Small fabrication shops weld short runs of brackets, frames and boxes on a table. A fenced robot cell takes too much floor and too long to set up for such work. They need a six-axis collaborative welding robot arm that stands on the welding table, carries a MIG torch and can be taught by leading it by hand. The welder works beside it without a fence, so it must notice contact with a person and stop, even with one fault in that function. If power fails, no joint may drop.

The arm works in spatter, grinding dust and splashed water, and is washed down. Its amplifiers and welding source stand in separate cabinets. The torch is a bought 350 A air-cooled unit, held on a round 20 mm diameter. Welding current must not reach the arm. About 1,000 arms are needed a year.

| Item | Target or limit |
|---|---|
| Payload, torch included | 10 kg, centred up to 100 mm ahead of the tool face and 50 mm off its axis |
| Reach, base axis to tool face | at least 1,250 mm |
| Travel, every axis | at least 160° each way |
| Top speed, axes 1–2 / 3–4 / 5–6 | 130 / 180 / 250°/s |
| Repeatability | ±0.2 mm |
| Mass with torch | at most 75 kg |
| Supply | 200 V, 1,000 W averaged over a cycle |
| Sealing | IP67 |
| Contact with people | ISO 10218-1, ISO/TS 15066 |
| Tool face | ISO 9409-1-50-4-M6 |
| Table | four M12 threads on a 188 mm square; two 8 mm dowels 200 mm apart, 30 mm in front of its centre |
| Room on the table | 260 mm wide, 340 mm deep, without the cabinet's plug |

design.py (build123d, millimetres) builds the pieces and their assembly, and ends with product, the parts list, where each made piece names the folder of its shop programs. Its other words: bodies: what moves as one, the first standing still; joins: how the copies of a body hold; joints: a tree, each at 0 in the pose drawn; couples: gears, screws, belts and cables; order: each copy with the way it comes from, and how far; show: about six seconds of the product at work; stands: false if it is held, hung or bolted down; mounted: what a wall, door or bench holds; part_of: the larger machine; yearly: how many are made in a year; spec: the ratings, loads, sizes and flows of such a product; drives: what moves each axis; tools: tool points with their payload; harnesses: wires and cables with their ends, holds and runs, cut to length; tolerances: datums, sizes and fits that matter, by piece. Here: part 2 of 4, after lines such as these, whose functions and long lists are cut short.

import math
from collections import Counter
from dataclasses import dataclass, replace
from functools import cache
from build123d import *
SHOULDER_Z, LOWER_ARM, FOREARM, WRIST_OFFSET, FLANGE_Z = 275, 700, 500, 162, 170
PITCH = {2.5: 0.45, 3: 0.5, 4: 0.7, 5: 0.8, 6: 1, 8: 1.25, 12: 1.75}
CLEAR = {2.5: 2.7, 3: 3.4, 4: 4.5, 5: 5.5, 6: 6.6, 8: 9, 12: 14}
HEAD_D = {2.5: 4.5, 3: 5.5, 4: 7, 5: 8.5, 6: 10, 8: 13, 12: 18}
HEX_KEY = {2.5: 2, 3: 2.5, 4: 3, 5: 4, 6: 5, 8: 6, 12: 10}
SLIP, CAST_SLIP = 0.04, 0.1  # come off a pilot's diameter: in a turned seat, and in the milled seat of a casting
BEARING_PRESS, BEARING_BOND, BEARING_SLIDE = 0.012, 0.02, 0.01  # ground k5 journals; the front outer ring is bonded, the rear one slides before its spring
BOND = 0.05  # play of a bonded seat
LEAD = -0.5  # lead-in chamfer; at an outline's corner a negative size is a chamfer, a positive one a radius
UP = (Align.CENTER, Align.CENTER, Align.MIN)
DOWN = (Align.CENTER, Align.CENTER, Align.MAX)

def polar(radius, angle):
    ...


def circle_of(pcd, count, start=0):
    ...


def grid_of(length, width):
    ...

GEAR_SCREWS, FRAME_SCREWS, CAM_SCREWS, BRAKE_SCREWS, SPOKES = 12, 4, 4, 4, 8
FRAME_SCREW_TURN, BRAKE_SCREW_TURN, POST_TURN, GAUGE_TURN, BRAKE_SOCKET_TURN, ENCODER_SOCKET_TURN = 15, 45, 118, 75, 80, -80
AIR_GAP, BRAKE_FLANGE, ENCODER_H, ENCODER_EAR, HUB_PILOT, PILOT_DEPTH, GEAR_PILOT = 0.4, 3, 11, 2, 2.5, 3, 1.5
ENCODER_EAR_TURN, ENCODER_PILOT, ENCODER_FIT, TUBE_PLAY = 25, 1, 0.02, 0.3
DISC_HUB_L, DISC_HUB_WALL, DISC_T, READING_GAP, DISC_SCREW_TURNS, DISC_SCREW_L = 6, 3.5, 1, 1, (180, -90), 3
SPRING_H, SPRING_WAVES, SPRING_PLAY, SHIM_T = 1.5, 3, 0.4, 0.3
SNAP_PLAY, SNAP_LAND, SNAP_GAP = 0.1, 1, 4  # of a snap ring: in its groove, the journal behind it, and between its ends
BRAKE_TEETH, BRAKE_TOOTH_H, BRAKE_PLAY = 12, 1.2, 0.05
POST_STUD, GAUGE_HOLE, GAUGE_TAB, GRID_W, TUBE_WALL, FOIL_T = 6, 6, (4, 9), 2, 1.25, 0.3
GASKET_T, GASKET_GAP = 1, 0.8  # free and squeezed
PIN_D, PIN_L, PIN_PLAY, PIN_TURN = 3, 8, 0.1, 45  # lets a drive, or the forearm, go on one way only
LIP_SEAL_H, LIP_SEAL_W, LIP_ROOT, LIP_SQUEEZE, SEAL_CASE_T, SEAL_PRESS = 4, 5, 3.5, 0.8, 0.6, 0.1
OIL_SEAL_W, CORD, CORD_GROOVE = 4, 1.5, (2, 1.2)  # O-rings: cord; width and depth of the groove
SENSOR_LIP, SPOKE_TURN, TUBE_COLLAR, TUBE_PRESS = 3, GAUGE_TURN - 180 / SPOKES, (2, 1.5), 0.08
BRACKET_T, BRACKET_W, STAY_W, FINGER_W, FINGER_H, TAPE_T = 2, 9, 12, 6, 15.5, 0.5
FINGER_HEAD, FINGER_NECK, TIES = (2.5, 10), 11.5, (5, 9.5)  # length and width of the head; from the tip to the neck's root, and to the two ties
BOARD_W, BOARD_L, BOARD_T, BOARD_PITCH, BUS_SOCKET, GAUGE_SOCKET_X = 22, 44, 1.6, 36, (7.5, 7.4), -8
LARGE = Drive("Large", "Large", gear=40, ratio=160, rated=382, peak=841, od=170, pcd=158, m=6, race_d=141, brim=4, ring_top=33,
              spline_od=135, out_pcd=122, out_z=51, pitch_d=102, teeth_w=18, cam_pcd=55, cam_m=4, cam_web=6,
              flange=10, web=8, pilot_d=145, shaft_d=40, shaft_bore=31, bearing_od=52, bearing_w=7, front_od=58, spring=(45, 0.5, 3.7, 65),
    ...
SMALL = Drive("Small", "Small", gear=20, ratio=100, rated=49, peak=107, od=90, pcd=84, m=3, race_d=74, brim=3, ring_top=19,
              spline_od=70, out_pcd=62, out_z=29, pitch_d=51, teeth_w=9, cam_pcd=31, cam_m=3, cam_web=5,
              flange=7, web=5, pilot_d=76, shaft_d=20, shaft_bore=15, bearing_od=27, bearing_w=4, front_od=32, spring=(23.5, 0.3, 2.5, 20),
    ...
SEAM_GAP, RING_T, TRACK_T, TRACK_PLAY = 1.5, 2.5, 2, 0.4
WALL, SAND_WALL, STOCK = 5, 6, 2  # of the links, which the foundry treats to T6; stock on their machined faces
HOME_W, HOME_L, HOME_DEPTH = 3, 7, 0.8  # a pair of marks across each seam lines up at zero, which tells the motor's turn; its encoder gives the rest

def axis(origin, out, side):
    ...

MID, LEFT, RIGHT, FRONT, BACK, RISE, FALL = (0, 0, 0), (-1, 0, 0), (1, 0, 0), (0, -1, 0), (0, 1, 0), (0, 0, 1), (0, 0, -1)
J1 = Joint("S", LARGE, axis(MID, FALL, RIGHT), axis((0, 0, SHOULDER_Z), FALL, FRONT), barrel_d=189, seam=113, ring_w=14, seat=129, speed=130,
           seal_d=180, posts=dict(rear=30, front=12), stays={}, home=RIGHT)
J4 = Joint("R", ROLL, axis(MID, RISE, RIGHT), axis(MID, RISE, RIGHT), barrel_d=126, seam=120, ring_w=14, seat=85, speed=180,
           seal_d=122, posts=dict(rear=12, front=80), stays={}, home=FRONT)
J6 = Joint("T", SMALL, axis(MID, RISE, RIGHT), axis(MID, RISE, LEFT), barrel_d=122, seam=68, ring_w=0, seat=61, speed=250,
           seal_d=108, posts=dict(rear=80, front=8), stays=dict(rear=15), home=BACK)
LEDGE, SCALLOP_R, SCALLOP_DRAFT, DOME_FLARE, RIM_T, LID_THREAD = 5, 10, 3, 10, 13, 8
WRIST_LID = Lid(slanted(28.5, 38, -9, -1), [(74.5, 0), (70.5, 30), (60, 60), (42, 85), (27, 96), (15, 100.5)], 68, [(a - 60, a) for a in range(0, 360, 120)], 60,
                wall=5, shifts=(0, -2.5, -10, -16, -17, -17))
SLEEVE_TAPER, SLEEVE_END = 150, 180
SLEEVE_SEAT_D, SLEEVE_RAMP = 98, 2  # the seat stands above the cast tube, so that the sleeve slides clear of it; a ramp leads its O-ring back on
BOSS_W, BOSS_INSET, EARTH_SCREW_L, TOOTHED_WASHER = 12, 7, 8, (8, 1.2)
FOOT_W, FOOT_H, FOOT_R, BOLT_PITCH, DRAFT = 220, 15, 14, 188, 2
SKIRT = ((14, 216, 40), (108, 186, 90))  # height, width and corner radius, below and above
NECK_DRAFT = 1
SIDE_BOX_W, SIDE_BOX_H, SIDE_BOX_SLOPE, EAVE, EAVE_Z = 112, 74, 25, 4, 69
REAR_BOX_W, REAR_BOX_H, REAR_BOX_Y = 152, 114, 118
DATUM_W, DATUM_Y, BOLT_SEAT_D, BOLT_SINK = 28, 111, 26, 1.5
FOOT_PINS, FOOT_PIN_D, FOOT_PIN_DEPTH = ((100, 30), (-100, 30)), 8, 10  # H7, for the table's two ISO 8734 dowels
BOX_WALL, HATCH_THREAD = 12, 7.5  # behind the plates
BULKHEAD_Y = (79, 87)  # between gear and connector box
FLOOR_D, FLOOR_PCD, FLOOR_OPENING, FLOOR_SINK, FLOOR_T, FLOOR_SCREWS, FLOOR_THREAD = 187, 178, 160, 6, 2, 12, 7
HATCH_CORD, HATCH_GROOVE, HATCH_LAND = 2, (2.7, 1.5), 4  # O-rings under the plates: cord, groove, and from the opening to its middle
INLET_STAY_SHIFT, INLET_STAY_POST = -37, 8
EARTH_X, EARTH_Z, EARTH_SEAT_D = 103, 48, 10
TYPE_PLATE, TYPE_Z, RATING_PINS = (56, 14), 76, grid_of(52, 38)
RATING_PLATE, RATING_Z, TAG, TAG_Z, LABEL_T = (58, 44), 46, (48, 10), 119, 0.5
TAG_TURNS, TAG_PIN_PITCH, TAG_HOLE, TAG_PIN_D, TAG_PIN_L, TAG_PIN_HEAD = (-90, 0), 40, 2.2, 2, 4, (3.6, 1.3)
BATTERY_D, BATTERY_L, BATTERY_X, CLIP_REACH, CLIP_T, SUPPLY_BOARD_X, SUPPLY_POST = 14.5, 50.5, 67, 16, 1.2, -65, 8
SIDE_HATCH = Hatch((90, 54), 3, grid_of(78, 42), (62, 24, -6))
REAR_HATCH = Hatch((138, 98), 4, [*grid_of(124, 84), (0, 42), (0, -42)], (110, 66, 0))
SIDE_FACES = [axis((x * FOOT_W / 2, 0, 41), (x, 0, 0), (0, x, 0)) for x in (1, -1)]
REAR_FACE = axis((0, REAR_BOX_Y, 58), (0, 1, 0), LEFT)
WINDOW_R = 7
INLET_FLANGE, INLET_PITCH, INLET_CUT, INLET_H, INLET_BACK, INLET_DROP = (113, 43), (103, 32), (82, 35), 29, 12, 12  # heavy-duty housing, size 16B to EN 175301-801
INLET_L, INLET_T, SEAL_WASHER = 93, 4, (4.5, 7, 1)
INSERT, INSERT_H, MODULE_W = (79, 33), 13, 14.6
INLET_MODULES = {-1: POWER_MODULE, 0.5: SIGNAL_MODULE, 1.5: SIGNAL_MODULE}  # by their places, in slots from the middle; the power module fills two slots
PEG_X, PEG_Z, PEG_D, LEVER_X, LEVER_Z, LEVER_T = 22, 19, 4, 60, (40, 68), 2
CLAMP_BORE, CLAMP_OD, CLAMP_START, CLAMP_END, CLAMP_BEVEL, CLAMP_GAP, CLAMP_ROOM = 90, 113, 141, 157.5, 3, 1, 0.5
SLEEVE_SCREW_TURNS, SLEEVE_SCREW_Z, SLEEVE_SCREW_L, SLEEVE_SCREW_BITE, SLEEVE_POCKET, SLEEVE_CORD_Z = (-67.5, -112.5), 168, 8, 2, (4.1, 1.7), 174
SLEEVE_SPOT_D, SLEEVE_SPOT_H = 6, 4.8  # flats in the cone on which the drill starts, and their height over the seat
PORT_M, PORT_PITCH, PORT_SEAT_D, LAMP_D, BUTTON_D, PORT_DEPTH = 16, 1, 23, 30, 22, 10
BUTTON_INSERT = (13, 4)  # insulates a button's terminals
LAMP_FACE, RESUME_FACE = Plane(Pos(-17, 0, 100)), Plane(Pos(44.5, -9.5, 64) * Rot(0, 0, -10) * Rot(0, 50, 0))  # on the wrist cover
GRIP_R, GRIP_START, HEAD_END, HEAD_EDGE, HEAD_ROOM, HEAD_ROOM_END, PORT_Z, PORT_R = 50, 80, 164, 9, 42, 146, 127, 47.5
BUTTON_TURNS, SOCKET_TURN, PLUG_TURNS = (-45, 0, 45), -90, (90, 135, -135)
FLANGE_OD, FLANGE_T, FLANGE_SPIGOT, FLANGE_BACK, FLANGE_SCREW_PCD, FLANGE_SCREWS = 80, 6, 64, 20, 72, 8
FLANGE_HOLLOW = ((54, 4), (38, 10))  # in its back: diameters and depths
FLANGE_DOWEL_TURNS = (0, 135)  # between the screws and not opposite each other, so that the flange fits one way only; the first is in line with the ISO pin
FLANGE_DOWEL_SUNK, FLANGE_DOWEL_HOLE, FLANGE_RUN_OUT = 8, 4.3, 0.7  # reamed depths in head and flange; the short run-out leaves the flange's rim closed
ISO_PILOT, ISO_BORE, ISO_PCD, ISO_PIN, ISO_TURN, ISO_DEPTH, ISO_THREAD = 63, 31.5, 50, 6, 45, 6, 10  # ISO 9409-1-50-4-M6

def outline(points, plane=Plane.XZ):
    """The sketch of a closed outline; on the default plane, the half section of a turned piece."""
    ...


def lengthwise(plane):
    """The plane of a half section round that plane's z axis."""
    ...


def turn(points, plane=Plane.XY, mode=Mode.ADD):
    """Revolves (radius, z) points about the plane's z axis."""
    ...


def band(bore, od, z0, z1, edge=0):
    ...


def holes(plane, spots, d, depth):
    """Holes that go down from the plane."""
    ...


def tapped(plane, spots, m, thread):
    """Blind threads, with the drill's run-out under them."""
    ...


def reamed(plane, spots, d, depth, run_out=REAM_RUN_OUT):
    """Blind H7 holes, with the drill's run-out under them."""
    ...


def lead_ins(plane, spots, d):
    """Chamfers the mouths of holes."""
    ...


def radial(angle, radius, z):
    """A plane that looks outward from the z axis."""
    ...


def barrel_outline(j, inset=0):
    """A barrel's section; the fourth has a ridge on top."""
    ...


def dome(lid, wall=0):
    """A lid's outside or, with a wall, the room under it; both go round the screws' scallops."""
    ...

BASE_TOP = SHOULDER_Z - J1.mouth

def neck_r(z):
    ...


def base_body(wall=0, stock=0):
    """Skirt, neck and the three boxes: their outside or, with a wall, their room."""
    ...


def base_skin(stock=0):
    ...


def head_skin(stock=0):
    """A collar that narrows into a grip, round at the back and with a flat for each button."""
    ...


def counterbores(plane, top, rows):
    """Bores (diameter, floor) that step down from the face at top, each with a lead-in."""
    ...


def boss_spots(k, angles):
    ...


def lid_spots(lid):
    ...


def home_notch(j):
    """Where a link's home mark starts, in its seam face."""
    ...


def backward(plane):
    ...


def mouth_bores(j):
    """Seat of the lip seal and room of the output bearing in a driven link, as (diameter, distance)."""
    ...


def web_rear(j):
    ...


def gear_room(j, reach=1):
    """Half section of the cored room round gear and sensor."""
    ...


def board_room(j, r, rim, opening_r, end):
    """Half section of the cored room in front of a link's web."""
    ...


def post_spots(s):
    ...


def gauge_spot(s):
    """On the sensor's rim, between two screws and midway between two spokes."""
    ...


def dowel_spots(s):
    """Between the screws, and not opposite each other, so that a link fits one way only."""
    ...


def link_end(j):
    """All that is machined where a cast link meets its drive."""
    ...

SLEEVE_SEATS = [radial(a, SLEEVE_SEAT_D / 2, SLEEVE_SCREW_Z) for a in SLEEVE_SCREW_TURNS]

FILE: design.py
def sleeve_section():
    (seal, shoulder), _ = mouth_bores(J4)
    r, bore, room, step = J4.barrel_d / 2, (SLEEVE_SEAT_D + CAST_SLIP) / 2, CLAMP_OD / 2 + CLAMP_ROOM, CLAMP_END - CLAMP_BEVEL + CLAMP_ROOM
    return [(seal / 2, J4.mouth, LEAD), (r, J4.mouth, LEAD), (r, SLEEVE_TAPER, 40), (bore + 1, SLEEVE_END), (bore, SLEEVE_END, -0.3), (bore, step + room - bore), (room, step),
            (room, shoulder), (seal / 2, shoulder)]


def make_forearm_sleeve():
    with BuildPart() as sleeve:
        turn(sleeve_section())
        width, depth = CORD_GROOVE
        turn(band(0, SLEEVE_SEAT_D + 2 * depth, SLEEVE_CORD_Z - width / 2, SLEEVE_CORD_Z + width / 2), mode=Mode.SUBTRACT)
        for seat in SLEEVE_SEATS:  # set screws underneath, put in with thread sealant
            flat = seat.offset(SLEEVE_SPOT_H)
            holes(backward(flat), [(0, 0)], SLEEVE_SPOT_D, WALL)
            holes(flat, [(0, 0)], 4, SLEEVE_SPOT_H + 1)
        holes(home_notch(J4), [(0, 0)], HOME_W, HOME_L)
    return sleeve.part


PORTS = {a: radial(a, PORT_R, PORT_Z) for a in (*BUTTON_TURNS, SOCKET_TURN, *PLUG_TURNS)}
FLANGE_SEAT = HEAD_END - FLANGE_T
FLANGE_BORES = [(FLANGE_OD + 0.4, FLANGE_SEAT), (FLANGE_SPIGOT, HEAD_ROOM_END - 1)]
FLANGE_SPOTS = circle_of(FLANGE_SCREW_PCD, FLANGE_SCREWS, 22.5)
FLANGE_DOWEL_D, FLANGE_DOWEL_SPOTS = SMALL.dowel[0], [polar(FLANGE_SCREW_PCD / 2, angle) for angle in FLANGE_DOWEL_TURNS]


def head_room(reach=1):
    return board_room(J6, HEAD_ROOM, HEAD_ROOM_END, FLANGE_SPIGOT / 2 - STOCK, HEAD_END + reach)


def port(seat, seat_d, wall):
    """A spot face with a fine thread through the wall."""
    holes(seat.offset(8), [(0, 0)], seat_d, 8)
    holes(seat, [(0, 0)], PORT_M, wall)


def make_button_head():
    with BuildPart() as head:
        add(head_skin())
        turn(gear_room(J6), J6.outer, Mode.SUBTRACT)
        turn(head_room(), J6.outer, Mode.SUBTRACT)
        link_end(J6)
        counterbores(Plane.XY, HEAD_END, FLANGE_BORES)
        tapped(Plane.XY.offset(FLANGE_SEAT), FLANGE_SPOTS, 3, LID_THREAD + 0.5)
        reamed(level(FLANGE_SEAT), FLANGE_DOWEL_SPOTS, FLANGE_DOWEL_D, FLANGE_DOWEL_SUNK)
        lead_ins(level(FLANGE_SEAT), FLANGE_DOWEL_SPOTS, FLANGE_DOWEL_D)
        for seat in PORTS.values():
            port(seat, PORT_SEAT_D, 8)
    return head.part


BASE_WEB = (SHOULDER_Z - J1.zero - LARGE.link_face, SHOULDER_Z - web_rear(J1))
UNDERSIDE = axis(MID, FALL, RIGHT)
SUPPLY_SPOTS = [(SUPPLY_BOARD_X, side * BOARD_PITCH / 2) for side in (1, -1)]
CLIP_SPOT, BOND_SPOTS = (BATTERY_X - CLIP_REACH, 0), [(side * 45, -57) for side in (1, -1)]
INLET_STAY_FACE = Plane(J1.outer.offset(J1.zero + LARGE.link_face).location * Pos(INLET_STAY_SHIFT, 0))
FLOOR_FACE, FLOOR_SPOTS, FLOOR_CORD_D = UNDERSIDE.offset(-FLOOR_SINK), circle_of(FLOOR_PCD, FLOOR_SCREWS, 180 / FLOOR_SCREWS), FLOOR_OPENING + 2 * HATCH_LAND
EARTH_FACES = [axis((x * EARTH_X, 3 - SIDE_BOX_W / 2, EARTH_Z), (0, -1, 0), RIGHT) for x in (1, -1)]
TAG_R = round(neck_r(TAG_Z), 1)
TAG_PLACES = [Rot(0, 0, angle) * Pos(TAG_R + 0.05, 0, TAG_Z) * Rot(0, -NECK_DRAFT, 0) * Pos(-TAG_R, 0, 0) for angle in TAG_TURNS]
TAG_SEATS = [radial(side * math.degrees(TAG_PIN_PITCH / (2 * TAG_R + LABEL_T)), TAG_R + LABEL_T, 0) for side in (1, -1)]
SKIRT_SLOPE = (SKIRT[0][1] - SKIRT[1][1]) / 2 / (SKIRT[1][0] - SKIRT[0][0])
RATING_FACE, TYPE_FACE = [axis((0, SKIRT_SLOPE * (z - SKIRT[0][0]) - SKIRT[0][1] / 2, z), (0, -1, SKIRT_SLOPE), RIGHT) for z in (RATING_Z, TYPE_Z)]
PIN_SEATS = [Plane(place * seat.location) for place in TAG_PLACES for seat in TAG_SEATS] + [Plane(RATING_FACE.location * Pos(*spot, LABEL_T)) for spot in RATING_PINS]


def base_room(reach=1):
    """The two sand cores' shapes: under the web and behind the plates, and round the gear."""
    with BuildPart() as room:
        add(base_body(WALL + 1))
        with Locations((0, 0, FOOT_H + 1.5)):  # metal stays behind the threads of the floor and side plates
            Box(FOOT_W - 2 * BOX_WALL - 0.2, 2 * REAR_BOX_Y, BASE_TOP, align=UP, mode=Mode.INTERSECT)
        (inner, outer), low, high = BULKHEAD_Y, BASE_WEB[0] - 1, BASE_WEB[1] + STOCK
        web = [(-FOOT_W, low), (outer, low, 6), (outer, BASE_TOP), (inner, BASE_TOP), (inner, high, 4), (-FOOT_W, high)]
        extrude(outline(web, Plane.YZ), FOOT_W, both=True, mode=Mode.SUBTRACT)  # the web, and the bulkhead that ties it to the neck
        deep = SHOULDER_Z - mouth_bores(J1)[1][1]
        turn([(0, deep - 2), (LARGE.od / 2 - 2, deep - 2), (neck_r(0), deep - 16), (neck_r(0), BASE_TOP), (0, BASE_TOP)], mode=Mode.SUBTRACT)
        turn([*gear_room(J1, reach)[:6], (0, SHOULDER_Z - deep + 12)], J1.outer)
        turn(band(0, FLOOR_OPENING, -reach, FOOT_H + 2))
    return room.part


def window(hatch, margin=0):
    width, height, shift = hatch.window
    with BuildSketch() as sketch:
        with Locations((0, shift)):
            RectangleRounded(width + 2 * margin, height + 2 * margin, WINDOW_R + margin)
    return sketch.sketch


def make_base():
    width, depth = HATCH_GROOVE
    with BuildPart() as base:
        add(base_skin())
        add(base_room(), mode=Mode.SUBTRACT)
        link_end(J1)
        holes(Plane.XY.offset(FOOT_H), grid_of(BOLT_PITCH, BOLT_PITCH), CLEAR[12], FOOT_H)
        holes(Plane.XY.offset(FOOT_H + 1), grid_of(BOLT_PITCH, BOLT_PITCH), BOLT_SEAT_D, 1 + BOLT_SINK)
        reamed(UNDERSIDE, FOOT_PINS, FOOT_PIN_D, FOOT_PIN_DEPTH)
        counterbores(UNDERSIDE, 0, [(FLOOR_D + 1, -FLOOR_SINK)])
        turn(band(FLOOR_CORD_D - width, FLOOR_CORD_D + width, -depth, 0), FLOOR_FACE, Mode.SUBTRACT)
        tapped(FLOOR_FACE, FLOOR_SPOTS, 3, FLOOR_THREAD)
        tapped(INLET_STAY_FACE, post_spots(SMALL), 3, LID_THREAD)
        tapped(UNDERSIDE.offset(-BASE_WEB[0]), SUPPLY_SPOTS, 3, LID_THREAD)
        tapped(UNDERSIDE.offset(-BASE_WEB[0]), [CLIP_SPOT, *BOND_SPOTS], 4, LID_THREAD + 1)
        for face, hatch in ((SIDE_FACES[0], SIDE_HATCH), (SIDE_FACES[1], SIDE_HATCH), (REAR_FACE, REAR_HATCH)):
            extrude(face * window(hatch), BOX_WALL + 2, dir=-face.z_dir, mode=Mode.SUBTRACT)
            groove = window(hatch, HATCH_LAND + width / 2) - window(hatch, HATCH_LAND - width / 2)
            extrude(face * groove, depth, dir=-face.z_dir, mode=Mode.SUBTRACT)
            tapped(face, hatch.screws, 4, HATCH_THREAD)
        for face in EARTH_FACES:
            holes(face.offset(8), [(0, 0)], EARTH_SEAT_D, 8)
            tapped(face, [(0, 0)], 4, LID_THREAD)
        for seat in PIN_SEATS:
            holes(seat, [(0, 0)], TAG_PIN_D, TAG_PIN_L + 1)
    return base.part

def make_lid(lid):
    with BuildPart() as cover:
        add(dome(lid))
        add(dome(lid, lid.wall), mode=Mode.SUBTRACT)
        holes(Plane.XY.offset(LEDGE), lid_spots(lid), CLEAR[lid.m], LEDGE)
        if lid is WRIST_LID:
            port(LAMP_FACE, LAMP_D + 1, 9)
            port(RESUME_FACE, PORT_SEAT_D, 9)
    return cover.part


# ================================================================ rings, gaskets and plates
def make_ring(j):
    """A band beside the seam."""
    with BuildPart() as ring:
        extrude(barrel_outline(j), j.ring_w - TRACK_T)
        chamfer(ring.edges().group_by(Axis.Z)[-1], 0.5)
        extrude(barrel_outline(j, RING_T - BOND), j.ring_w, mode=Mode.SUBTRACT)
    return ring.part


def make_track(j):
    """The polished steel face on which a joint's seal runs; it is bonded tight to the housing all round."""
    with BuildPart() as track:
        with BuildSketch():
            add(barrel_outline(j, 0 if j.ring_w else RING_T))
            Circle((j.drive.od + TRACK_PLAY) / 2, mode=Mode.SUBTRACT)
        extrude(amount=TRACK_T)
    return track.part


def make_lid_gasket(lid):
    with BuildPart() as gasket:
        with BuildSketch():
            Circle(lid.dome[0][0] - 0.5)
            Circle(lid.opening_r + 1, mode=Mode.SUBTRACT)
            with Locations(*lid_spots(lid)):
                Circle(CLEAR[lid.m] / 2, mode=Mode.SUBTRACT)
        extrude(amount=GASKET_T)
    return gasket.part


def hatch_outline(hatch):
    with BuildSketch() as sketch:
        RectangleRounded(*hatch.size, 3)
        with Locations(*hatch.screws):
            Circle(CLEAR[4] / 2, mode=Mode.SUBTRACT)
    return sketch.sketch


def make_hatch_seal(hatch):
    """An O-ring, as it lies in its groove."""
    path = window(hatch, HATCH_LAND).wire()
    with BuildPart() as seal:
        with BuildSketch(Plane(path @ 0, z_dir=path % 0)):
            Circle(HATCH_CORD / 2)
        sweep(path=path)
    return seal.part


def make_side_plate():
    with BuildPart() as plate:
        extrude(hatch_outline(SIDE_HATCH), SIDE_HATCH.thickness)
    return plate.part


INLET_SPOTS = [(x, y - INLET_DROP) for x, y in grid_of(*INLET_PITCH)]


def make_connector_plate():
    with BuildPart() as plate:
        extrude(hatch_outline(REAR_HATCH), REAR_HATCH.thickness)
        with BuildSketch():
            with Locations((0, -INLET_DROP)):
                RectangleRounded(*INLET_CUT, 2)
        extrude(amount=REAR_HATCH.thickness, mode=Mode.SUBTRACT)
        holes(Plane.XY.offset(REAR_HATCH.thickness), INLET_SPOTS, 4, REAR_HATCH.thickness)
    return plate.part


def make_inlet_gasket():
    with BuildPart() as gasket:
        with BuildSketch():
            RectangleRounded(*INLET_FLANGE, 5)
            RectangleRounded(*INLET_CUT, 2, mode=Mode.SUBTRACT)
            with Locations(*grid_of(*INLET_PITCH)):
                Circle(CLEAR[4] / 2, mode=Mode.SUBTRACT)
        extrude(amount=GASKET_T)
    return gasket.part


def make_floor_plate():
    with BuildPart() as plate:
        Cylinder(FLOOR_D / 2, FLOOR_T, align=UP)
        holes(level(FLOOR_T), FLOOR_SPOTS, CLEAR[3], FLOOR_T)
    return plate.part


def make_type_plate(size=TYPE_PLATE):
    with BuildPart() as plate:
        with BuildSketch():
            RectangleRounded(*size, 2)
        extrude(amount=LABEL_T)
    return plate.part


def make_rating_plate():
    with BuildPart() as plate:
        add(make_type_plate(RATING_PLATE))
        holes(level(LABEL_T), RATING_PINS, TAG_HOLE, LABEL_T)
    return plate.part


def make_neck_tag():
    """A small plate, rolled to the neck."""
    with BuildPart() as tag:
        sweep_angle = math.degrees(TAG[0] / (TAG_R + LABEL_T / 2))
        start = axis(MID, RISE, (*polar(1, -sweep_angle / 2), 0))
        revolve(outline(band(2 * TAG_R, 2 * (TAG_R + LABEL_T), -TAG[1] / 2, TAG[1] / 2), lengthwise(start)), Axis.Z, sweep_angle)
        for seat in TAG_SEATS:
            holes(seat, [(0, 0)], TAG_HOLE, 2 * LABEL_T)
    return tag.part


# ================================================================ drives: made pieces
def frame_section(s):
    nose, seat, bore = s.front_od / 2 + 4, (s.front_od + BEARING_BOND) / 2, s.stator_od / 2
    slide, rib = (s.bearing_od + BEARING_SLIDE) / 2, s.spring[0] / 2
    return [(seat, s.nose_z, LEAD), (nose, s.nose_z, LEAD), (nose, GEAR_PILOT, 1), ((s.race_d - SLIP) / 2, GEAR_PILOT, -0.3), ((s.race_d - SLIP) / 2, 0),
            (s.od / 2, 0, LEAD), (s.od / 2, -s.flange, LEAD), ((s.pilot_d - CAST_SLIP) / 2, -s.flange), ((s.pilot_d - CAST_SLIP) / 2, -s.flange - 5, LEAD),
            (s.frame_od / 2, -s.flange - 5), (s.frame_od / 2, s.frame_end, LEAD), (bore, s.frame_end, LEAD), (bore, s.stack_front), (bore - 1, s.stack_front),
            (bore - 1, -s.web), (slide, -s.web, LEAD), (slide, s.rib_z), (rib, s.rib_z), (rib, s.oil_seal_z), (s.seal_od / 2, s.oil_seal_z),
            (s.seal_od / 2, s.front_z, -0.2), (seat, s.front_z)]


BRAKE_THREAD = 8


def mount_spots(s):
    return circle_of(s.pcd, GEAR_SCREWS)


def frame_spots(s):
    return circle_of(s.pcd, FRAME_SCREWS, FRAME_SCREW_TURN)


def pin_spot(s):
    return polar(s.pcd / 2, PIN_TURN)


def ear_spots(s):
    return circle_of(2 * s.post_r, 2, ENCODER_EAR_TURN)


def brake_spots(s):
    return circle_of(s.brake_pcd, BRAKE_SCREWS, BRAKE_SCREW_TURN)


def cam_spots(s):
    return circle_of(s.cam_pcd, CAM_SCREWS)


def out_spots(s):
    return circle_of(s.out_pcd, GEAR_SCREWS)


def link_spots(s):
    return circle_of(s.link_pcd, s.link_n, 180)


def level(z):
    return Plane.XY.offset(z)


def make_frame(s):
    with BuildPart() as frame:
        turn(frame_section(s))
        holes(Plane.XY, mount_spots(s), CLEAR[s.m], s.flange)
        holes(Plane.XY, frame_spots(s), s.m, s.flange)
        holes(Plane.XY, [pin_spot(s)], PIN_D + PIN_PLAY, s.flange)
        tapped(backward(level(s.frame_end)), brake_spots(s), 3, BRAKE_THREAD)
    return frame.part


def shaft_section(s, stock=0):
    """It steps down from the front bearing to the seal's track, the rear bearing and the encoder's disc, so that each has a shoulder and none is pressed over another's seat."""
    r, bore, collar, abut = (s.shaft_d - SLIP) / 2, s.shaft_bore / 2, s.cam_pcd / 2 + s.cam_m + 0.5, s.front_d / 2 + 1.2
    front, track, rear, disc = (d / 2 + stock for d in (s.front_d + BEARING_PRESS, s.track_d - SLIP, s.shaft_d + BEARING_PRESS, s.disc_d - ENCODER_FIT))
    top, end = s.nose_seal_z - 1, s.disc_z - DISC_HUB_L
    return [(bore, top, -0.3), (track, top, -0.8 - stock), (track, s.cam_z), (collar, s.cam_z, LEAD), (collar, s.nose_z + 1, LEAD), (abut, s.nose_z + 1), (abut, s.nose_z),
            (front, s.nose_z), (front, s.journal_z, -0.3 - stock), (track, s.journal_z), (track, s.step_z, -0.4 - stock), (rear, s.step_z), (rear, -s.web), (r, -s.web - 0.5),
            (r, s.disc_z, -0.3), (disc, s.disc_z), (disc, end, -0.3 - stock), (bore, end, -0.3)]


def clip_groove(s):
    return band(s.clip[1], s.shaft_d + 1, s.clip_z - s.clip[0] - 0.1, s.clip_z)


def snap_groove(s):
    return band(s.snap[1], s.front_d + 1, s.snap_z, s.front_z)


def key_seat(s):
    return radial(0, s.shaft_d / 2 - s.key[2], s.key_z)


def make_shaft(s):
    with BuildPart() as shaft:
        turn(shaft_section(s), axis(MID, RISE, LEFT))
        for groove in (clip_groove(s), snap_groove(s)):
            turn(groove, axis(MID, RISE, LEFT), Mode.SUBTRACT)
        with BuildSketch(key_seat(s)):
            SlotOverall(s.key[1], s.key[0])
        extrude(amount=s.key[0], mode=Mode.SUBTRACT)
        holes(level(s.cam_z), cam_spots(s), s.cam_m, s.cam_z - s.nose_z - 1)
    return shaft.part


def rotor_hub_section(s):
    bore, boss, seat = s.shaft_d / 2, s.shaft_d / 2 + 4, (s.rotor_bore - BOND) / 2
    return [(bore, -s.web, -0.3), (s.abut_d / 2, -s.web), (s.abut_d / 2, s.stack_front + 2), (seat + 1.5, s.stack_front + 2, LEAD), (seat + 1.5, s.stack_front),
            (seat, s.stack_front), (seat, s.stack_rear, LEAD), (boss, s.stack_rear), (boss, s.brake_front, LEAD), (bore, s.brake_front, -0.3)]


def keyway_top(s):
    return s.shaft_d / 2 + s.key[0] - s.key[2] + 0.2


def keyway(s):
    with Locations((0, 0, s.rear)):
        Box(keyway_top(s), s.key[0], -s.rear, align=(Align.MIN, Align.CENTER, Align.MIN), mode=Mode.SUBTRACT)


def make_rotor_hub(s):
    with BuildPart() as hub:
        turn(rotor_hub_section(s))
        keyway(s)
    return hub.part


def sensor_section(s):
    bore, rim, hub, spigot, sunk = s.tube_od / 2, s.grease_r + 0.3, s.hub_d / 2, (s.spigot_d - CAST_SLIP) / 2, s.hub_top - TUBE_COLLAR[1]
    return [(bore, sunk, -0.3), (bore + TUBE_COLLAR[0] + 0.2, sunk), (bore + TUBE_COLLAR[0] + 0.2, s.hub_top), (spigot, s.hub_top, LEAD), (spigot, s.hub_face),
            (hub, s.hub_face, 0.5), (hub, s.sensor_face),
            (s.sensor_od / 2, s.sensor_face, LEAD), (s.sensor_od / 2, s.out_z - SENSOR_LIP, LEAD), (s.spline_od / 2, s.out_z - SENSOR_LIP, LEAD), (s.spline_od / 2, s.out_z),
            (rim, s.out_z), (rim, s.out_z + GASKET_GAP), (s.seal_od / 2, s.out_z + GASKET_GAP, -0.3), (s.seal_od / 2, s.nose_seal_z), (bore, s.nose_seal_z, LEAD)]


def windows(s, inset=0):
    """The openings between a sensor's spokes."""
    with BuildSketch() as sketch:
        Circle(s.rim_r - inset)
        Circle(s.rim_r - s.window_w + inset, mode=Mode.SUBTRACT)
        with PolarLocations(s.spoke_r, SPOKES, SPOKE_TURN):
            Rectangle(2 * s.window_w, s.spoke_w + 2 * inset, mode=Mode.SUBTRACT)
        fillet(sketch.vertices(), s.spoke_root - inset)
    return sketch.sketch


def link_thread(s):
    return s.screws[4] - s.link_web - s.washer_t + 2 * PITCH[s.link_m]


def make_torque_sensor(s):
    """A spoked wheel: the gear drives the rim, and the hub drives the link. The hub's seal runs on the shaft's nose, and keeps the grease out of its bore."""
    with BuildPart() as sensor:
        turn(sensor_section(s))
        extrude(level(s.out_z) * windows(s), s.sensor_t, dir=RISE, mode=Mode.SUBTRACT)
        holes(level(s.sensor_face), out_spots(s), CLEAR[s.m], s.sensor_t)
        tapped(level(s.hub_face), link_spots(s), s.link_m, link_thread(s))
        reamed(level(s.hub_face), dowel_spots(s), s.dowel[0], s.dowel[3])
    return sensor.part


def make_washer_ring(s):
    """Hard steel under the heads of a link's screws, so that the casting bears their full preload; it also shuts the dowels in."""
    width = HEAD_D[s.link_m] + 4
    with BuildPart() as ring:
        turn(band(s.link_pcd - width, s.link_pcd + width, 0, s.washer_t))
        holes(level(s.washer_t), link_spots(s), CLEAR[s.link_m], s.washer_t)
    return ring.part


def make_grease_gasket(s):
    """Shuts the sensor's windows, so that the grease stays in the gear."""
    with BuildPart() as gasket:
        with BuildSketch():
            Circle(s.grease_r)
            Circle(s.seal_od / 2 + 1, mode=Mode.SUBTRACT)
        extrude(amount=GASKET_T)
    return gasket.part


def cable_tube_section(s):
    r, bore, collar = (s.tube_od + TUBE_PRESS) / 2, s.tube_od / 2 - TUBE_WALL, s.hub_top - TUBE_COLLAR[1]
    return [(bore, s.hub_top, -0.7), (r + TUBE_COLLAR[0], s.hub_top), (r + TUBE_COLLAR[0], collar), (r, collar), (r, s.rear, -0.3), (bore, s.rear, LEAD)]


def make_cable_tube(s):
    """Keeps the harness off the fast shaft; its collar is shut in between sensor and link, and its far end turns in the encoder's cap."""
    with BuildPart() as tube:
        turn(cable_tube_section(s))
    return tube.part


def make_cable_bracket(s):
    """A bar over two standoffs, with a finger beside the axis that the harness is tied to; its head keeps the ties on."""
    (x, y), t = post_spots(s)[0], BRACKET_T
    with BuildPart() as bracket:
        with BuildSketch():
            with Locations((x, 0)):
                SlotCenterToCenter(2 * y, BRACKET_W, rotation=90)
        extrude(amount=t)
        finger = [(x, 0), (-s.bundle_r, 0, 2 * t), (-s.bundle_r, FINGER_H), (-s.bundle_r - t, FINGER_H), (-s.bundle_r - t, t, t), (x, t)]
        extrude(outline(finger), FINGER_W / 2, both=True)
        with Locations((-s.bundle_r - t / 2, 0, FINGER_H)):
            Box(t, FINGER_HEAD[1], FINGER_HEAD[0], align=DOWN)
        holes(level(t), post_spots(s), CLEAR[3], t)
    return bracket.part


def flat_finger(length, width):
    """Along +x: an arm, the neck that the ties go round, and the head."""
    with BuildSketch() as sketch:
        Rectangle(length - FINGER_NECK, width, align=(Align.MIN, Align.CENTER))
        with Locations((length, 0)):
            Rectangle(length, FINGER_W, align=(Align.MAX, Align.CENTER))
            RectangleRounded(*FINGER_HEAD, 1, align=(Align.MAX, Align.CENTER))
    return sketch.sketch


def make_cable_stay(s):
    """A flat bar over two standoffs; its arm holds the harness where it leaves a joint or the inlet."""
    (x, y), (reach, aside) = post_spots(s)[0], s.stay
    arm = flat_finger(reach + x, STAY_W)
    with BuildPart() as stay:
        with BuildSketch():
            with Locations((x, 0)):
                SlotCenterToCenter(2 * y, BRACKET_W, rotation=90)
            with Locations((x, aside)):
                add(arm, rotation=180)
        extrude(amount=BRACKET_T)
        holes(level(BRACKET_T), post_spots(s), CLEAR[3], BRACKET_T)
    return stay.part


def make_plug_bridge(k):
    """Lies in a housing's mouth; each plug pair rests on a rib, with its leads tied to the rib's ends."""
    spots, rib = boss_spots(k, k.bridge), flat_finger(k.rib_l, BRACKET_W)
    middle = (Vector(spots[0]) + Vector(spots[1])) / 2
    with BuildPart() as bridge:
        with BuildSketch():
            SlotCenterPoint(middle, spots[0], BRACKET_W)
            with Locations((min(k.ribs), 0)):
                Rectangle(spots[0][0] - min(k.ribs), BRACKET_W, align=(Align.MIN, Align.CENTER))
            with Locations(*[(x, 0) for x in k.ribs]), PolarLocations(0, 2, 90):
                add(rib)
        extrude(amount=BRACKET_T)
        holes(level(BRACKET_T), spots, CLEAR[4], BRACKET_T)
    return bridge.part


def make_finger_tape():
    """Wound round a finger's neck and over its head, so that no wire lies on a cut edge and the bundle can't slip; the origin is the finger's tip."""
    with BuildPart() as tape:
        for skin, mode in ((TAPE_T, Mode.ADD), (0, Mode.SUBTRACT)):
            with Locations((0, 0, skin)):
                Box(BRACKET_T + 2 * skin, FINGER_W + 2 * skin, FINGER_NECK + skin, align=DOWN, mode=mode)
                Box(BRACKET_T + 2 * skin, FINGER_HEAD[1] + 2 * skin, FINGER_HEAD[0] + 2 * skin, align=DOWN, mode=mode)
    return tape.part


def make_board():
    with BuildPart() as board:
        with BuildSketch():
            RectangleRounded(BOARD_W, BOARD_L, 2)
            with Locations((0, BOARD_PITCH / 2), (0, -BOARD_PITCH / 2)):
                Circle(1.6, mode=Mode.SUBTRACT)
        extrude(amount=BOARD_T)
    return board.part


# ================================================================ drives: bought units
def make_flexspline(s):
    """A thin steel hat; its teeth are drawn as their pitch cylinder."""
    r, z, wall = s.pitch_d / 2, s.brim - 0.4, s.flex_wall
    with BuildPart() as hat:
        turn([(s.race_d / 2, 0, -0.3), (s.od / 2, 0, -0.3), (s.od / 2, s.brim), (s.race_d / 2, s.brim), (s.race_d / 2, z), (r - wall, z, 1.5), (r - wall, s.cam_z),
              (r - 0.05, s.cam_z + 1), (r - 0.05, s.out_z - 1), (r - 2 * wall, s.out_z - 1), (r - 2 * wall, z - 0.6, 2), (s.race_d / 2, z - 0.6)])
        turn(band(s.race_d + 1.5, s.race_d + 1.5 + 2 * CORD_GROOVE[0], 0, CORD_GROOVE[1]), mode=Mode.SUBTRACT)
        holes(level(s.brim), mount_spots(s) + frame_spots(s), CLEAR[s.m], s.brim)
    return hat.part


def rollers(s, play=0):
    """The section of the crossed rollers' track."""
    r, z, half = s.race_d / 2, (s.brim + s.ring_top) / 2, s.m * 0.6 + play
    return [(r - half, z), (r, z - half), (r + half, z), (r, z + half)]


def make_outer_race(s):
    with BuildPart() as race:
        turn(band(s.race_d + 0.1, s.od, s.brim, s.ring_top, LEAD))
        turn(rollers(s, 0.05), mode=Mode.SUBTRACT)
        holes(level(s.ring_top), mount_spots(s) + frame_spots(s), CLEAR[s.m], s.ring_top)
    return race.part


def out_thread(s):
    return s.screws[3] - s.sensor_t + 2


def make_circular_spline(s):
    """The rigid ring gear, with the output bearing's inner race and its rollers."""
    r, step = s.pitch_d / 2 + 0.05, s.ring_top + 0.5
    with BuildPart() as spline:
        turn([(r + 2, s.brim + 0.5), (s.race_d / 2 - 0.05, s.brim + 0.5), (s.race_d / 2 - 0.05, step, LEAD), ((s.spline_od - SLIP) / 2, step),
              ((s.spline_od - SLIP) / 2, s.out_z, LEAD), (r, s.out_z, LEAD), (r, s.cam_z), (r + 2, s.cam_z - 2)])
        turn(rollers(s))
        holes(level(s.out_z), out_spots(s), s.m, out_thread(s))
    return spline.part


def make_wave_generator(s):
    """The cam with its thin ball bearing."""
    r, web, top, deep = s.pitch_d / 2 - 2 * s.flex_wall - 0.05, s.cam_z + s.cam_web, s.out_z - 1, s.pitch_d / 9
    well = s.cam_pcd / 2 + s.cam_m + 0.5
    with BuildPart() as cam:
        turn([(s.track_d / 2, s.cam_z, LEAD), (r, s.cam_z, LEAD), (r, top, LEAD), (well, top), (well, web), (s.track_d / 2, web)])
        for z0, z1 in ((s.cam_z, s.cam_z + 1.5), (top - 1.5, top)):
            turn(band(2 * r - 1.5 * deep, 2 * r - 0.4 * deep, z0, z1), mode=Mode.SUBTRACT)
        holes(level(web), cam_spots(s), CLEAR[s.cam_m], s.cam_web)
    return cam.part


SLOTS, POLES, MAGNET_T = 24, 20, 2


def slots(s):
    """Between teeth with parallel flanks."""
    tip, tooth, yoke, _ = s.lamination
    inner, outer = s.stator_id / 2 + tip, s.stator_od / 2 - yoke
    near, far = (180 / SLOTS - math.degrees(math.asin(tooth / 2 / r)) for r in (inner, outer))
    with BuildSketch(level(s.stack_rear)) as sketch:
        with PolarLocations(0, SLOTS):
            Polygon(polar(inner, -near), polar(outer, -far), polar(outer, far), polar(inner, near), align=None)
    return sketch.sketch


def make_stator(s):
    """A stack of insulated electrical steel, 0.2 thick, with a coil on every tooth."""
    tip, _, _, opening = s.lamination
    with BuildPart() as stator:
        turn(band(s.stator_id, s.stator_od - BOND, s.stack_rear, s.stack_front, -0.4))
        extrude(slots(s), s.stack, mode=Mode.SUBTRACT)
        with BuildSketch(level(s.stack_rear)):
            with PolarLocations(s.stator_id / 2, SLOTS):
                Rectangle(2 * tip, opening)
        extrude(amount=s.stack, mode=Mode.SUBTRACT)
    return stator.part


def make_winding(s):
    with BuildPart() as winding:
        extrude(slots(s), s.stack)
        for z in (s.stack_rear - s.end_turns, s.stack_front):
            turn(band(s.stator_id + 1, s.stator_od - 3, z, z + s.end_turns, -0.6))
    return winding.part


MOTOR_SOCKET, BRAKE_SOCKET, ENCODER_SOCKET = (7.1, 7.1, 6), (4.7, 6, 4.5), (4.4, 12.8, 3)  # pockets: Micro-Fit 2x2, JST PH 2, JST GH 9


def socket_mouth(s, angle):
    """The plane of a socket's mouth, at the back of a drive."""
    r = s.encoder_od / 2 + 3 if angle == ENCODER_SOCKET_TURN else s.socket_r
    return axis((*polar(r, angle), s.rear + 1), FALL, (*polar(1, angle), 0))


def socket(mouth, pocket, height):
    with Locations(mouth):
        Box(pocket[0] + 1.8, pocket[1] + 1.8, height, align=DOWN)
        Box(*pocket, align=DOWN, mode=Mode.SUBTRACT)


def make_motor_lead(s):
    with BuildPart() as lead:
        with Locations((s.post_r, 0, s.brake_rear - 1)):
            Cylinder(2, s.stack_rear - s.end_turns - s.brake_rear + 1, align=UP)
        socket(socket_mouth(s, 0), MOTOR_SOCKET, ENCODER_H - 1.5)
    return lead.part


def make_rotor(s):
    """A steel yoke under a ring of magnets."""
    r = s.stator_id / 2 - AIR_GAP
    with BuildPart() as rotor:
        with BuildSketch(level(s.stack_rear)):
            Circle(r)
            Circle(s.rotor_bore / 2, mode=Mode.SUBTRACT)
            with PolarLocations(r, POLES):
                Rectangle(2 * MAGNET_T, MAGNET_T, mode=Mode.SUBTRACT)
        extrude(amount=s.stack)
        chamfer([e for e in rotor.edges().filter_by(GeomType.CIRCLE) if e.radius < r - 1], 0.4)
    return rotor.part


def brake_pins(s):
    return circle_of(s.brake_od - 5, 3, 60)


def coil_section(s):
    face = s.brake_rear + s.brake_core
    return band(s.core_bore + 4, s.brake_od - 10, s.frame_end, face - 0.5)


def make_brake_core(s):
    """The field core with its flange, and the end plate on three pins."""
    face, plate = s.brake_rear + s.brake_core - s.brake_gap, s.brake_front - s.brake_plate
    with BuildPart() as core:
        pilot = (s.stator_od - SLIP) / 2
        turn([(s.core_bore / 2, s.brake_rear), (s.frame_od / 2, s.brake_rear, LEAD), (s.frame_od / 2, s.frame_end), (pilot, s.frame_end), (pilot, s.frame_end + 2, LEAD),
              (s.brake_od / 2, s.frame_end + 2), (s.brake_od / 2, face), (s.core_bore / 2, face)])
        turn([(r, z if z == s.frame_end else face) for r, z, _ in coil_section(s)], mode=Mode.SUBTRACT)
        with Locations(*[(*spot, face) for spot in brake_pins(s)]):
            Cylinder(1.5, plate - face, align=UP)
        turn(band(s.core_bore, s.brake_od, plate, s.brake_front))
        with Locations((s.brake_od / 2 + 0.2, 0, s.brake_rear)):  # way out for the motor's lead
            Box(20, 10, BRAKE_FLANGE + 2, align=(Align.MIN, Align.CENTER, Align.MIN), mode=Mode.SUBTRACT)
        holes(backward(level(s.brake_rear)), [(0, 0)], s.encoder_od + ENCODER_FIT, ENCODER_PILOT)
        holes(level(s.frame_end), brake_spots(s), CLEAR[3], BRAKE_FLANGE)
        holes(level(s.frame_end + 2), post_spots(s) + ear_spots(s), 3, BRAKE_FLANGE + 2)
        socket(socket_mouth(s, BRAKE_SOCKET_TURN), BRAKE_SOCKET, ENCODER_H - 1)
    return core.part


def make_brake_coil(s):
    with BuildPart() as coil:
        turn(coil_section(s))
    return coil.part


def make_brake_armature(s):
    with BuildPart() as armature:
        top = s.brake_front - 2 * s.brake_plate - s.brake_gap  # drawn released
        turn(band(s.core_bore, s.brake_od, top - s.brake_plate, top))
        holes(level(top), brake_pins(s), 3.1, s.brake_plate)
    return armature.part


def brake_spline(s, play=0):
    root = s.core_bore / 2 - 1 - BRAKE_TOOTH_H
    with BuildSketch(level(s.clip_z)) as sketch:
        Circle(root + play)
        with PolarLocations(root, BRAKE_TEETH):
            Rectangle(2 * (BRAKE_TOOTH_H + play), s.key[0] + 1 + 2 * play)
    return sketch.sketch


def make_brake_hub(s):
    """Keyed to the shaft, between the rotor hub and the circlip."""
    with BuildPart() as hub:
        extrude(brake_spline(s), s.brake_front - s.clip_z)
        counterbores(Plane.XY, s.brake_front, [(s.shaft_d, s.clip_z)])
        keyway(s)
    return hub.part


def make_brake_lining(s):
    """Slides on the hub's spline, so that the springs clamp it on both faces and put no thrust on the bearings."""
    front = s.brake_front - s.brake_plate - s.brake_gap / 2
    with BuildPart() as lining:
        turn(band(0, s.brake_od - 9, front - s.brake_plate, front))
        extrude(brake_spline(s, BRAKE_PLAY), s.brake_front - s.clip_z, mode=Mode.SUBTRACT)
    return lining.part


def make_encoder(s):
    """The cap, with two ears and the socket. It is open toward the brake, whose back centres it, and lifts off over the disc.

    The board in its floor reads the disc all round, and so bears 0.2 mm of run-out and 0.3 mm of error in the gap.
    """
    r, top, bore, floor = s.encoder_od / 2, s.brake_rear, (s.tube_od + TUBE_PLAY) / 2, s.disc_z - DISC_HUB_L - READING_GAP
    with BuildPart() as cap:
        turn([(bore, s.rear), (r, s.rear, -1), (r, top + ENCODER_PILOT, -0.3), (bore, top + ENCODER_PILOT)])
        with BuildSketch(level(top)):
            SlotCenterToCenter(2 * s.post_r, 8, rotation=ENCODER_EAR_TURN)
        extrude(amount=-ENCODER_EAR)
        turn(band(0, s.encoder_od - 3, floor, top + ENCODER_PILOT), mode=Mode.SUBTRACT)
        holes(level(top), ear_spots(s), CLEAR[3], ENCODER_EAR)
        socket(socket_mouth(s, ENCODER_SOCKET_TURN), ENCODER_SOCKET, ENCODER_H - 1)
    return cap.part


def disc_seats(s):
    """Where the disc's two set screws bear on the shaft."""
    return [radial(angle, (s.disc_d - ENCODER_FIT) / 2, s.disc_z - (DISC_HUB_L - DISC_T) / 2) for angle in DISC_SCREW_TURNS]


def make_encoder_disc(s):
    """Its hub lies against the shaft's shoulder, which sets the reading gap."""
    bore, hub, rim, end = s.disc_d / 2, s.disc_d / 2 + DISC_HUB_WALL, s.encoder_od / 2 - 3, s.disc_z - DISC_HUB_L
    with BuildPart() as disc:
        turn([(bore, s.disc_z, -0.2), (hub, s.disc_z), (hub, end + DISC_T), (rim, end + DISC_T), (rim, end), (bore, end)])
        for seat in disc_seats(s):
            holes(seat.offset(DISC_HUB_WALL + 1), [(0, 0)], 3, DISC_HUB_WALL + 2)
    return disc.part


def balls(bore, od, width, play, mode):
    with BuildSketch(Plane.XZ) as sketch:
        with Locations(((bore + od) / 4, width / 2)):
            Circle(0.15 * (od - bore) + play)
    revolve(sketch.sketch, Axis.Z, mode=mode)


def bearing_sizes(s, end):
    return (s.front_d, s.front_od, s.bearing_w) if end == "front" else (s.shaft_d, s.bearing_od, s.bearing_w)


def make_bearing_inner(s, end):
    """The inner ring, with the track of the balls in their place."""
    bore, od, width = bearing_sizes(s, end)
    with BuildPart() as ring:
        turn(band(bore, bore + 0.3 * (od - bore), 0, width, -0.25))
        balls(bore, od, width, 0, Mode.ADD)
    return ring.part


def make_bearing_outer(s, end):
    bore, od, width = bearing_sizes(s, end)
    with BuildPart() as ring:
        turn(band(od - 0.3 * (od - bore), od, 0, width, -0.25))
        balls(bore, od, width, 0.04, Mode.SUBTRACT)
    return ring.part


def make_wave_spring(s):
    """Pushes the rear bearing's outer ring away from the front one's, and so takes the clearance out of both; drawn at its fitted height."""
    bore, sheet = s.spring[:2]
    rise = (SPRING_H - sheet) / 2
    edges = [Edge.make_spline([(*polar(d / 2, angle), rise + polar(rise, SPRING_WAVES * angle)[0]) for angle in range(0, 360, 10)], periodic=True)
             for d in (bore, s.bearing_od - SPRING_PLAY)]
    with BuildPart() as spring:
        extrude(Face.make_surface_from_curves(*edges), sheet, dir=RISE)
    return spring.part


def make_shim(s):
    return make_washer(s.spring[0], s.bearing_od - SPRING_PLAY, SHIM_T)


def make_oil_seal(s):
    """A rubber ring with one lip, drawn free, that is open toward the gear."""
    shape = [(0.25, 0), (0.9, 0), (1, 0.1), (1, 0.9), (0.9, 1), (0.7, 1), (0.7, 0.3), (0.4, 0.3), (0.35, 0.9), (0.2, 0.9), (-0.05, 0.75), (-0.05, 0.65)]
    with BuildPart() as seal:
        turn([(s.track_d / 2 + across * (s.seal_od - s.track_d) / 2, along * OIL_SEAL_W) for across, along in shape])
    return seal.part


def make_seal_case(j):
    """The stainless cup in which a joint's seal is vulcanised; it is pressed into the link with retaining compound, which also seals it there."""
    r, heel, t = (j.seal_d + SEAL_PRESS) / 2, j.seal_d / 2 - LIP_SEAL_H, SEAL_CASE_T
    with BuildPart() as case:
        turn([(heel, 0), (r, 0, LEAD), (r, LIP_SEAL_W + LEAD), (r - t, LIP_SEAL_W + LEAD), (r - t, t), (heel, t)])
    return case.part


def make_joint_seal(j):
    """Its thin lip, drawn free, runs greased on the housing's track, and water presses it shut.

    The lip presses with 0.04 N a mm, and drags 0.5 N m at S and L and 0.2 N m at the wrist.
    """
    r, heel, tip = (j.seal_d + SEAL_PRESS) / 2 - SEAL_CASE_T, j.seal_d / 2 - LIP_SEAL_H, LIP_SEAL_W + SEAM_GAP + LIP_SQUEEZE
    with BuildPart() as seal:
        turn([(heel, SEAL_CASE_T), (r, SEAL_CASE_T), (r, LIP_ROOT), (heel + 1.1, LIP_ROOT), (heel + 3.3, tip - 0.4), (heel + 2.7, tip), (heel, LIP_ROOT)])
    return seal.part


def make_o_ring(bore, cord=CORD):
    with BuildPart() as ring:
        Torus((bore + cord) / 2, cord / 2)
    return ring.part


def make_key(s):
    with BuildPart() as key:
        with BuildSketch():
            SlotOverall(s.key[1], s.key[0])
        extrude(amount=s.key[0])
    return key.part


def make_circlip(s):
    inner, lug = s.clip[1] / 2, s.shaft_d / 10 + 2
    with BuildPart() as clip:
        with BuildSketch():
            with Locations((0, 0.15 * lug)):
                Circle(inner + 0.55 * lug)
            eyes = [polar(inner + lug / 2, angle) for angle in (-72, -108)]
            with Locations(*eyes):
                Circle(lug / 2 + 0.2)
                Circle(1, mode=Mode.SUBTRACT)
            Circle(inner, mode=Mode.SUBTRACT)
            Polygon((0, 0), polar(2 * inner, -98), polar(2 * inner, -82), align=None, mode=Mode.SUBTRACT)
        extrude(amount=s.clip[0])
    return clip.part


def make_snap_ring(s):
    """Holds the shaft in its front bearing when the gear brakes, and its cam pulls toward the output."""
    thickness, bore, width = s.snap
    with BuildPart() as ring:
        with BuildSketch():
            Circle(bore / 2 + width)
            Circle(bore / 2, mode=Mode.SUBTRACT)
            Rectangle(bore, SNAP_GAP, align=(Align.MIN, Align.CENTER), mode=Mode.SUBTRACT)
        extrude(amount=thickness)
    return ring.part


def make_gauge_foil(s):
    """Two full bridges on one foil, each on every other spoke; the tab for their leads, with a thermistor for each, lies on the rim.

    The torque bends each spoke into an S. The grids read that on both flanks, by the roots and at half height, where a link's
    tilt doesn't bend them; and tilt loads opposite spokes in opposite senses, which each bridge cancels.
    """
    top, low, between, clear = s.sensor_face + FOIL_T, s.sensor_face - (s.sensor_t + GRID_W) / 2, windows(s), windows(s, FOIL_T)
    with BuildSketch() as saddles:
        with PolarLocations(s.spoke_r, SPOKES, SPOKE_TURN):
            Rectangle(s.window_w - 1.5, s.spoke_w + 3)
        add(clear, mode=Mode.SUBTRACT)
    with BuildPart() as foil:
        with BuildSketch(level(top)):
            Circle(s.rim_r + 0.6)
            Circle(s.rim_r - 1, mode=Mode.SUBTRACT)
            add(saddles.sketch)
            with Locations(gauge_spot(s)):
                Rectangle(*GAUGE_TAB, rotation=GAUGE_TURN)
        extrude(amount=FOIL_T, dir=FALL)
        with BuildSketch(level(top)):  # flaps down the flanks
            add(saddles.sketch & between)
        extrude(amount=top - low, dir=FALL)
    return foil.part


# ================================================================ fasteners
def hexagon(plane, across_flats, depth, mode=Mode.ADD):
    with BuildSketch(plane) as sketch:
        RegularPolygon(across_flats / 2, 6, major_radius=False)
    extrude(sketch.sketch, depth, mode=mode)


def shank(m, length):
    return [(m / 2, -length, -0.6 * PITCH[m]), (0, -length)]


def make_cap_screw(m, length):
    with BuildPart() as screw:
        turn([(0, m), (HEAD_D[m] / 2, m, -m / 10), (HEAD_D[m] / 2, 0), (m / 2, 0), *shank(m, length)])
        hexagon(level(m), HEX_KEY[m], -0.55 * m, Mode.SUBTRACT)
    return screw.part


def make_earth_screw():
    """A socket screw with a captive toothed washer, which bears on the lug; the teeth are left off."""
    d, t = TOOTHED_WASHER
    with BuildPart() as screw:
        with Locations(level(t)):
            add(make_cap_screw(4, EARTH_SCREW_L))
        Cylinder(d / 2, t, align=UP)
    return screw.part


def make_set_screw(m, length):
    with BuildPart() as screw:
        turn([(0, 0), (m / 2, 0), *shank(m, length)])
        hexagon(Plane.XY, m / 2, -m / 2, Mode.SUBTRACT)
    return screw.part


def make_washer(bore, od, thickness):
    with BuildPart() as washer:
        turn(band(bore, od, 0, thickness))
    return washer.part


def make_dowel(d, length):
    with BuildPart() as dowel:
        turn(band(0, d, 0, length, -d / 10))
    return dowel.part

def make_tag_pin():
    (d, height), r = TAG_PIN_HEAD, TAG_PIN_D / 2
    with BuildPart() as pin:
        turn([(0, height), (d / 2, height, height - 0.1), (d / 2, 0), (r, 0), (r, -TAG_PIN_L, -0.3), (0, -TAG_PIN_L)])
    return pin.part


def make_standoff(height):
    with BuildPart() as standoff:
        hexagon(Plane.XY, 5.5, height)
        turn([(0, 0), (1.5, 0), *shank(3, POST_STUD)])
        holes(level(height), [(0, 0)], 3, POST_STUD)
    return standoff.part


# ================================================================ fittings of base and wrist
def make_inlet():
    """A bulkhead housing, with four pegs for its levers."""
    with BuildPart() as inlet:
        with BuildSketch():
            RectangleRounded(*INLET_FLANGE, 5)
        extrude(amount=INLET_T)
        with BuildSketch():
            RectangleRounded(INLET_L, INLET_FLANGE[1], 5)
        extrude(amount=INLET_H)
        with BuildSketch(level(INSERT_H)):
            RectangleRounded(INLET_L - 7, INLET_FLANGE[1] - 7, 2)
        extrude(amount=INLET_H, mode=Mode.SUBTRACT)
        Box(*INSERT, INSERT_H, align=UP, mode=Mode.SUBTRACT)
        for x, y in grid_of(2 * PEG_X, INLET_FLANGE[1]):
            turn([(0, -1), (PEG_D / 2, -1), (PEG_D / 2, 3), (3.5, 3), (3.5, 5, LEAD), (0, 5)], axis((x, y, PEG_Z), (0, y, 0), RIGHT))
        holes(level(INLET_T), grid_of(*INLET_PITCH), CLEAR[4], INLET_T)
    return inlet.part


def make_inlet_insert():
    """A frame with a double 500 V module (as Han EEE) and two signal modules, into which crimped contacts click from behind."""
    with BuildPart() as insert:
        with Locations(level(-INLET_BACK)):
            Box(*INSERT, INLET_BACK + INSERT_H, align=UP)
        for place, (columns, rows, across, along, d) in INLET_MODULES.items():
            with Locations((place * MODULE_W, 0, INSERT_H)), GridLocations(across, along, columns, rows):
                Cylinder(d / 2, 6 * d, align=UP)
    return insert.part


def make_inlet_lever():
    """A stirrup that locks the hood of the cabinet's cable."""
    (low, high), inside = LEVER_Z, INLET_FLANGE[1] + 1
    with BuildPart() as lever:
        cheek = [(PEG_X - 6, PEG_Z - 6, 5), (LEVER_X - 18, PEG_Z - 6, 10), (LEVER_X, low), (LEVER_X, high), (LEVER_X - 8, high, 3), (LEVER_X - 16, PEG_Z + 12, 10), (PEG_X - 6, PEG_Z + 6, 5)]
        extrude(outline(cheek), inside / 2 + LEVER_T, both=True)
        Box(2 * (LEVER_X - LEVER_T), inside, high, align=UP, mode=Mode.SUBTRACT)
        holes(Plane.XZ.offset(inside), [(PEG_X, PEG_Z)], PEG_D, 2 * inside)
    return lever.part


def make_battery():
    with BuildPart() as battery:
        turn(band(0, BATTERY_D, -BATTERY_L / 2, BATTERY_L / 2, 1))
    return battery.part


def make_battery_clip():
    """A nylon P-clip; the origin is its screw hole."""
    r = BATTERY_D / 2 + CLIP_T
    with BuildPart() as clip:
        with BuildSketch(Plane.XZ):
            with Locations((-5, 0)):
                Rectangle(CLIP_REACH + 5, 2 * CLIP_T, align=(Align.MIN, Align.MIN))
            with Locations((CLIP_REACH, r)):
                Circle(r)
                Circle(BATTERY_D / 2, mode=Mode.SUBTRACT)
        extrude(amount=5, both=True)
        holes(level(2 * CLIP_T), [(0, 0)], CLEAR[4], 2 * CLIP_T)
    return clip.part


def port_thread(length=PORT_DEPTH):  # each fitting comes with a sealing ring under its head
    return [(PORT_M / 2, 0), (PORT_M / 2, -length, LEAD), (0, -length)]


def make_button_body():
    with BuildPart() as body:
        turn([(0, 0.5), (BUTTON_D / 2 - 2, 0.5), (BUTTON_D / 2 - 2, 2.4), (BUTTON_D / 2, 2.4, -0.6), (BUTTON_D / 2, 0), *port_thread()])
        add(make_button_insert(), mode=Mode.SUBTRACT)
    return body.part


def make_button_insert():
    with BuildPart() as insert:
        turn(band(0, BUTTON_INSERT[0], -PORT_DEPTH, BUTTON_INSERT[1] - PORT_DEPTH))
    return insert.part


def make_button_cap():
    with BuildPart() as cap:
        turn(band(0, BUTTON_D - 4.2, 0.5, 2.6, 0.5))
    return cap.part


def make_lamp():
    with BuildPart() as lamp:
        turn([(0, 13), (LAMP_D / 2 - 1.5, 13, 7), (LAMP_D / 2 - 1, 4), (LAMP_D / 2, 4, 0.8), (LAMP_D / 2, 0), *port_thread()])
    return lamp.part


SOCKET_M, SOCKET_H, SOCKET_THREAD, CAP_THREAD = 12, 13, 7, 6


def make_tool_socket():
    """An M12 panel socket to IEC 61076-2-101."""
    with BuildPart() as body:
        turn([(0, 0), *port_thread()])
        hexagon(Plane.XY, 19, 4)
        turn(band(0, 15, 4, SOCKET_H, LEAD))
        turn(band(8.2, SOCKET_M, SOCKET_H - SOCKET_THREAD, SOCKET_H), mode=Mode.SUBTRACT)
        holes(level(SOCKET_H), [(0, 0), *circle_of(5, 4, 45)], 1, 6)
    return body.part


def make_socket_cap():
    """Shuts the tool socket, which a torch doesn't use."""
    with BuildPart() as cap:
        turn([(0, 3), (8, 3, LEAD), (8, 0), (SOCKET_M / 2, 0), (SOCKET_M / 2, -CAP_THREAD, LEAD), (4.5, -CAP_THREAD), (4.5, 1), (0, 1)])
    return cap.part


PLUG_DEPTH = 6


def make_port_plug():
    with BuildPart() as plug:
        hexagon(Plane.XY, 17, 5)
        turn([(0, 5), (10, 5, -1.8), (10, 0), (0, 0)], mode=Mode.INTERSECT)
        turn([(0, 1.5), (BUTTON_D / 2, 1.5, LEAD), (BUTTON_D / 2, 0), *port_thread(PLUG_DEPTH)])
    return plug.part


# ================================================================ tool flange, torch mount and torch
ISO_SPOTS, PIN_SPOT, DISC_SPOTS = circle_of(ISO_PCD, 4, ISO_TURN), (ISO_PCD / 2, 0), circle_of(ISO_PCD, 4)
FLANGE_STEP, FLANGE_CORD_Z = HEAD_END - FLANGE_Z, 4 - FLANGE_BACK
SINK, WASHER_SINK = {3: (6, 3.2), 5: (10, 5.4), 6: (11, 15)}, (13, 10.5)  # counterbores: diameter, depth


def sunk_holes(z, spots, m, through):
    holes(level(z), spots, *SINK[m])
    holes(level(z), spots, CLEAR[m], through)


def flange_section():
    spigot, back = (FLANGE_SPIGOT - CAST_SLIP) / 2, FLANGE_STEP - FLANGE_T
    (wide, ledge), (narrow, floor) = [(d / 2, depth - FLANGE_BACK) for d, depth in FLANGE_HOLLOW]
    return [(0, -ISO_DEPTH), (ISO_BORE / 2, -ISO_DEPTH), (ISO_BORE / 2, 0, LEAD), (ISO_PILOT / 2, 0, LEAD), (ISO_PILOT / 2, FLANGE_STEP), (FLANGE_OD / 2, FLANGE_STEP, -0.3),
            (FLANGE_OD / 2, back, LEAD), (spigot, back), (spigot, -FLANGE_BACK, -1), (wide, -FLANGE_BACK, LEAD), (wide, ledge), (narrow, ledge, LEAD), (narrow, floor), (0, floor)]


def flange_groove():
    width, depth = CORD_GROOVE
    return band(FLANGE_SPIGOT - 2 * depth, FLANGE_SPIGOT + 1, FLANGE_CORD_Z - width / 2, FLANGE_CORD_Z + width / 2)
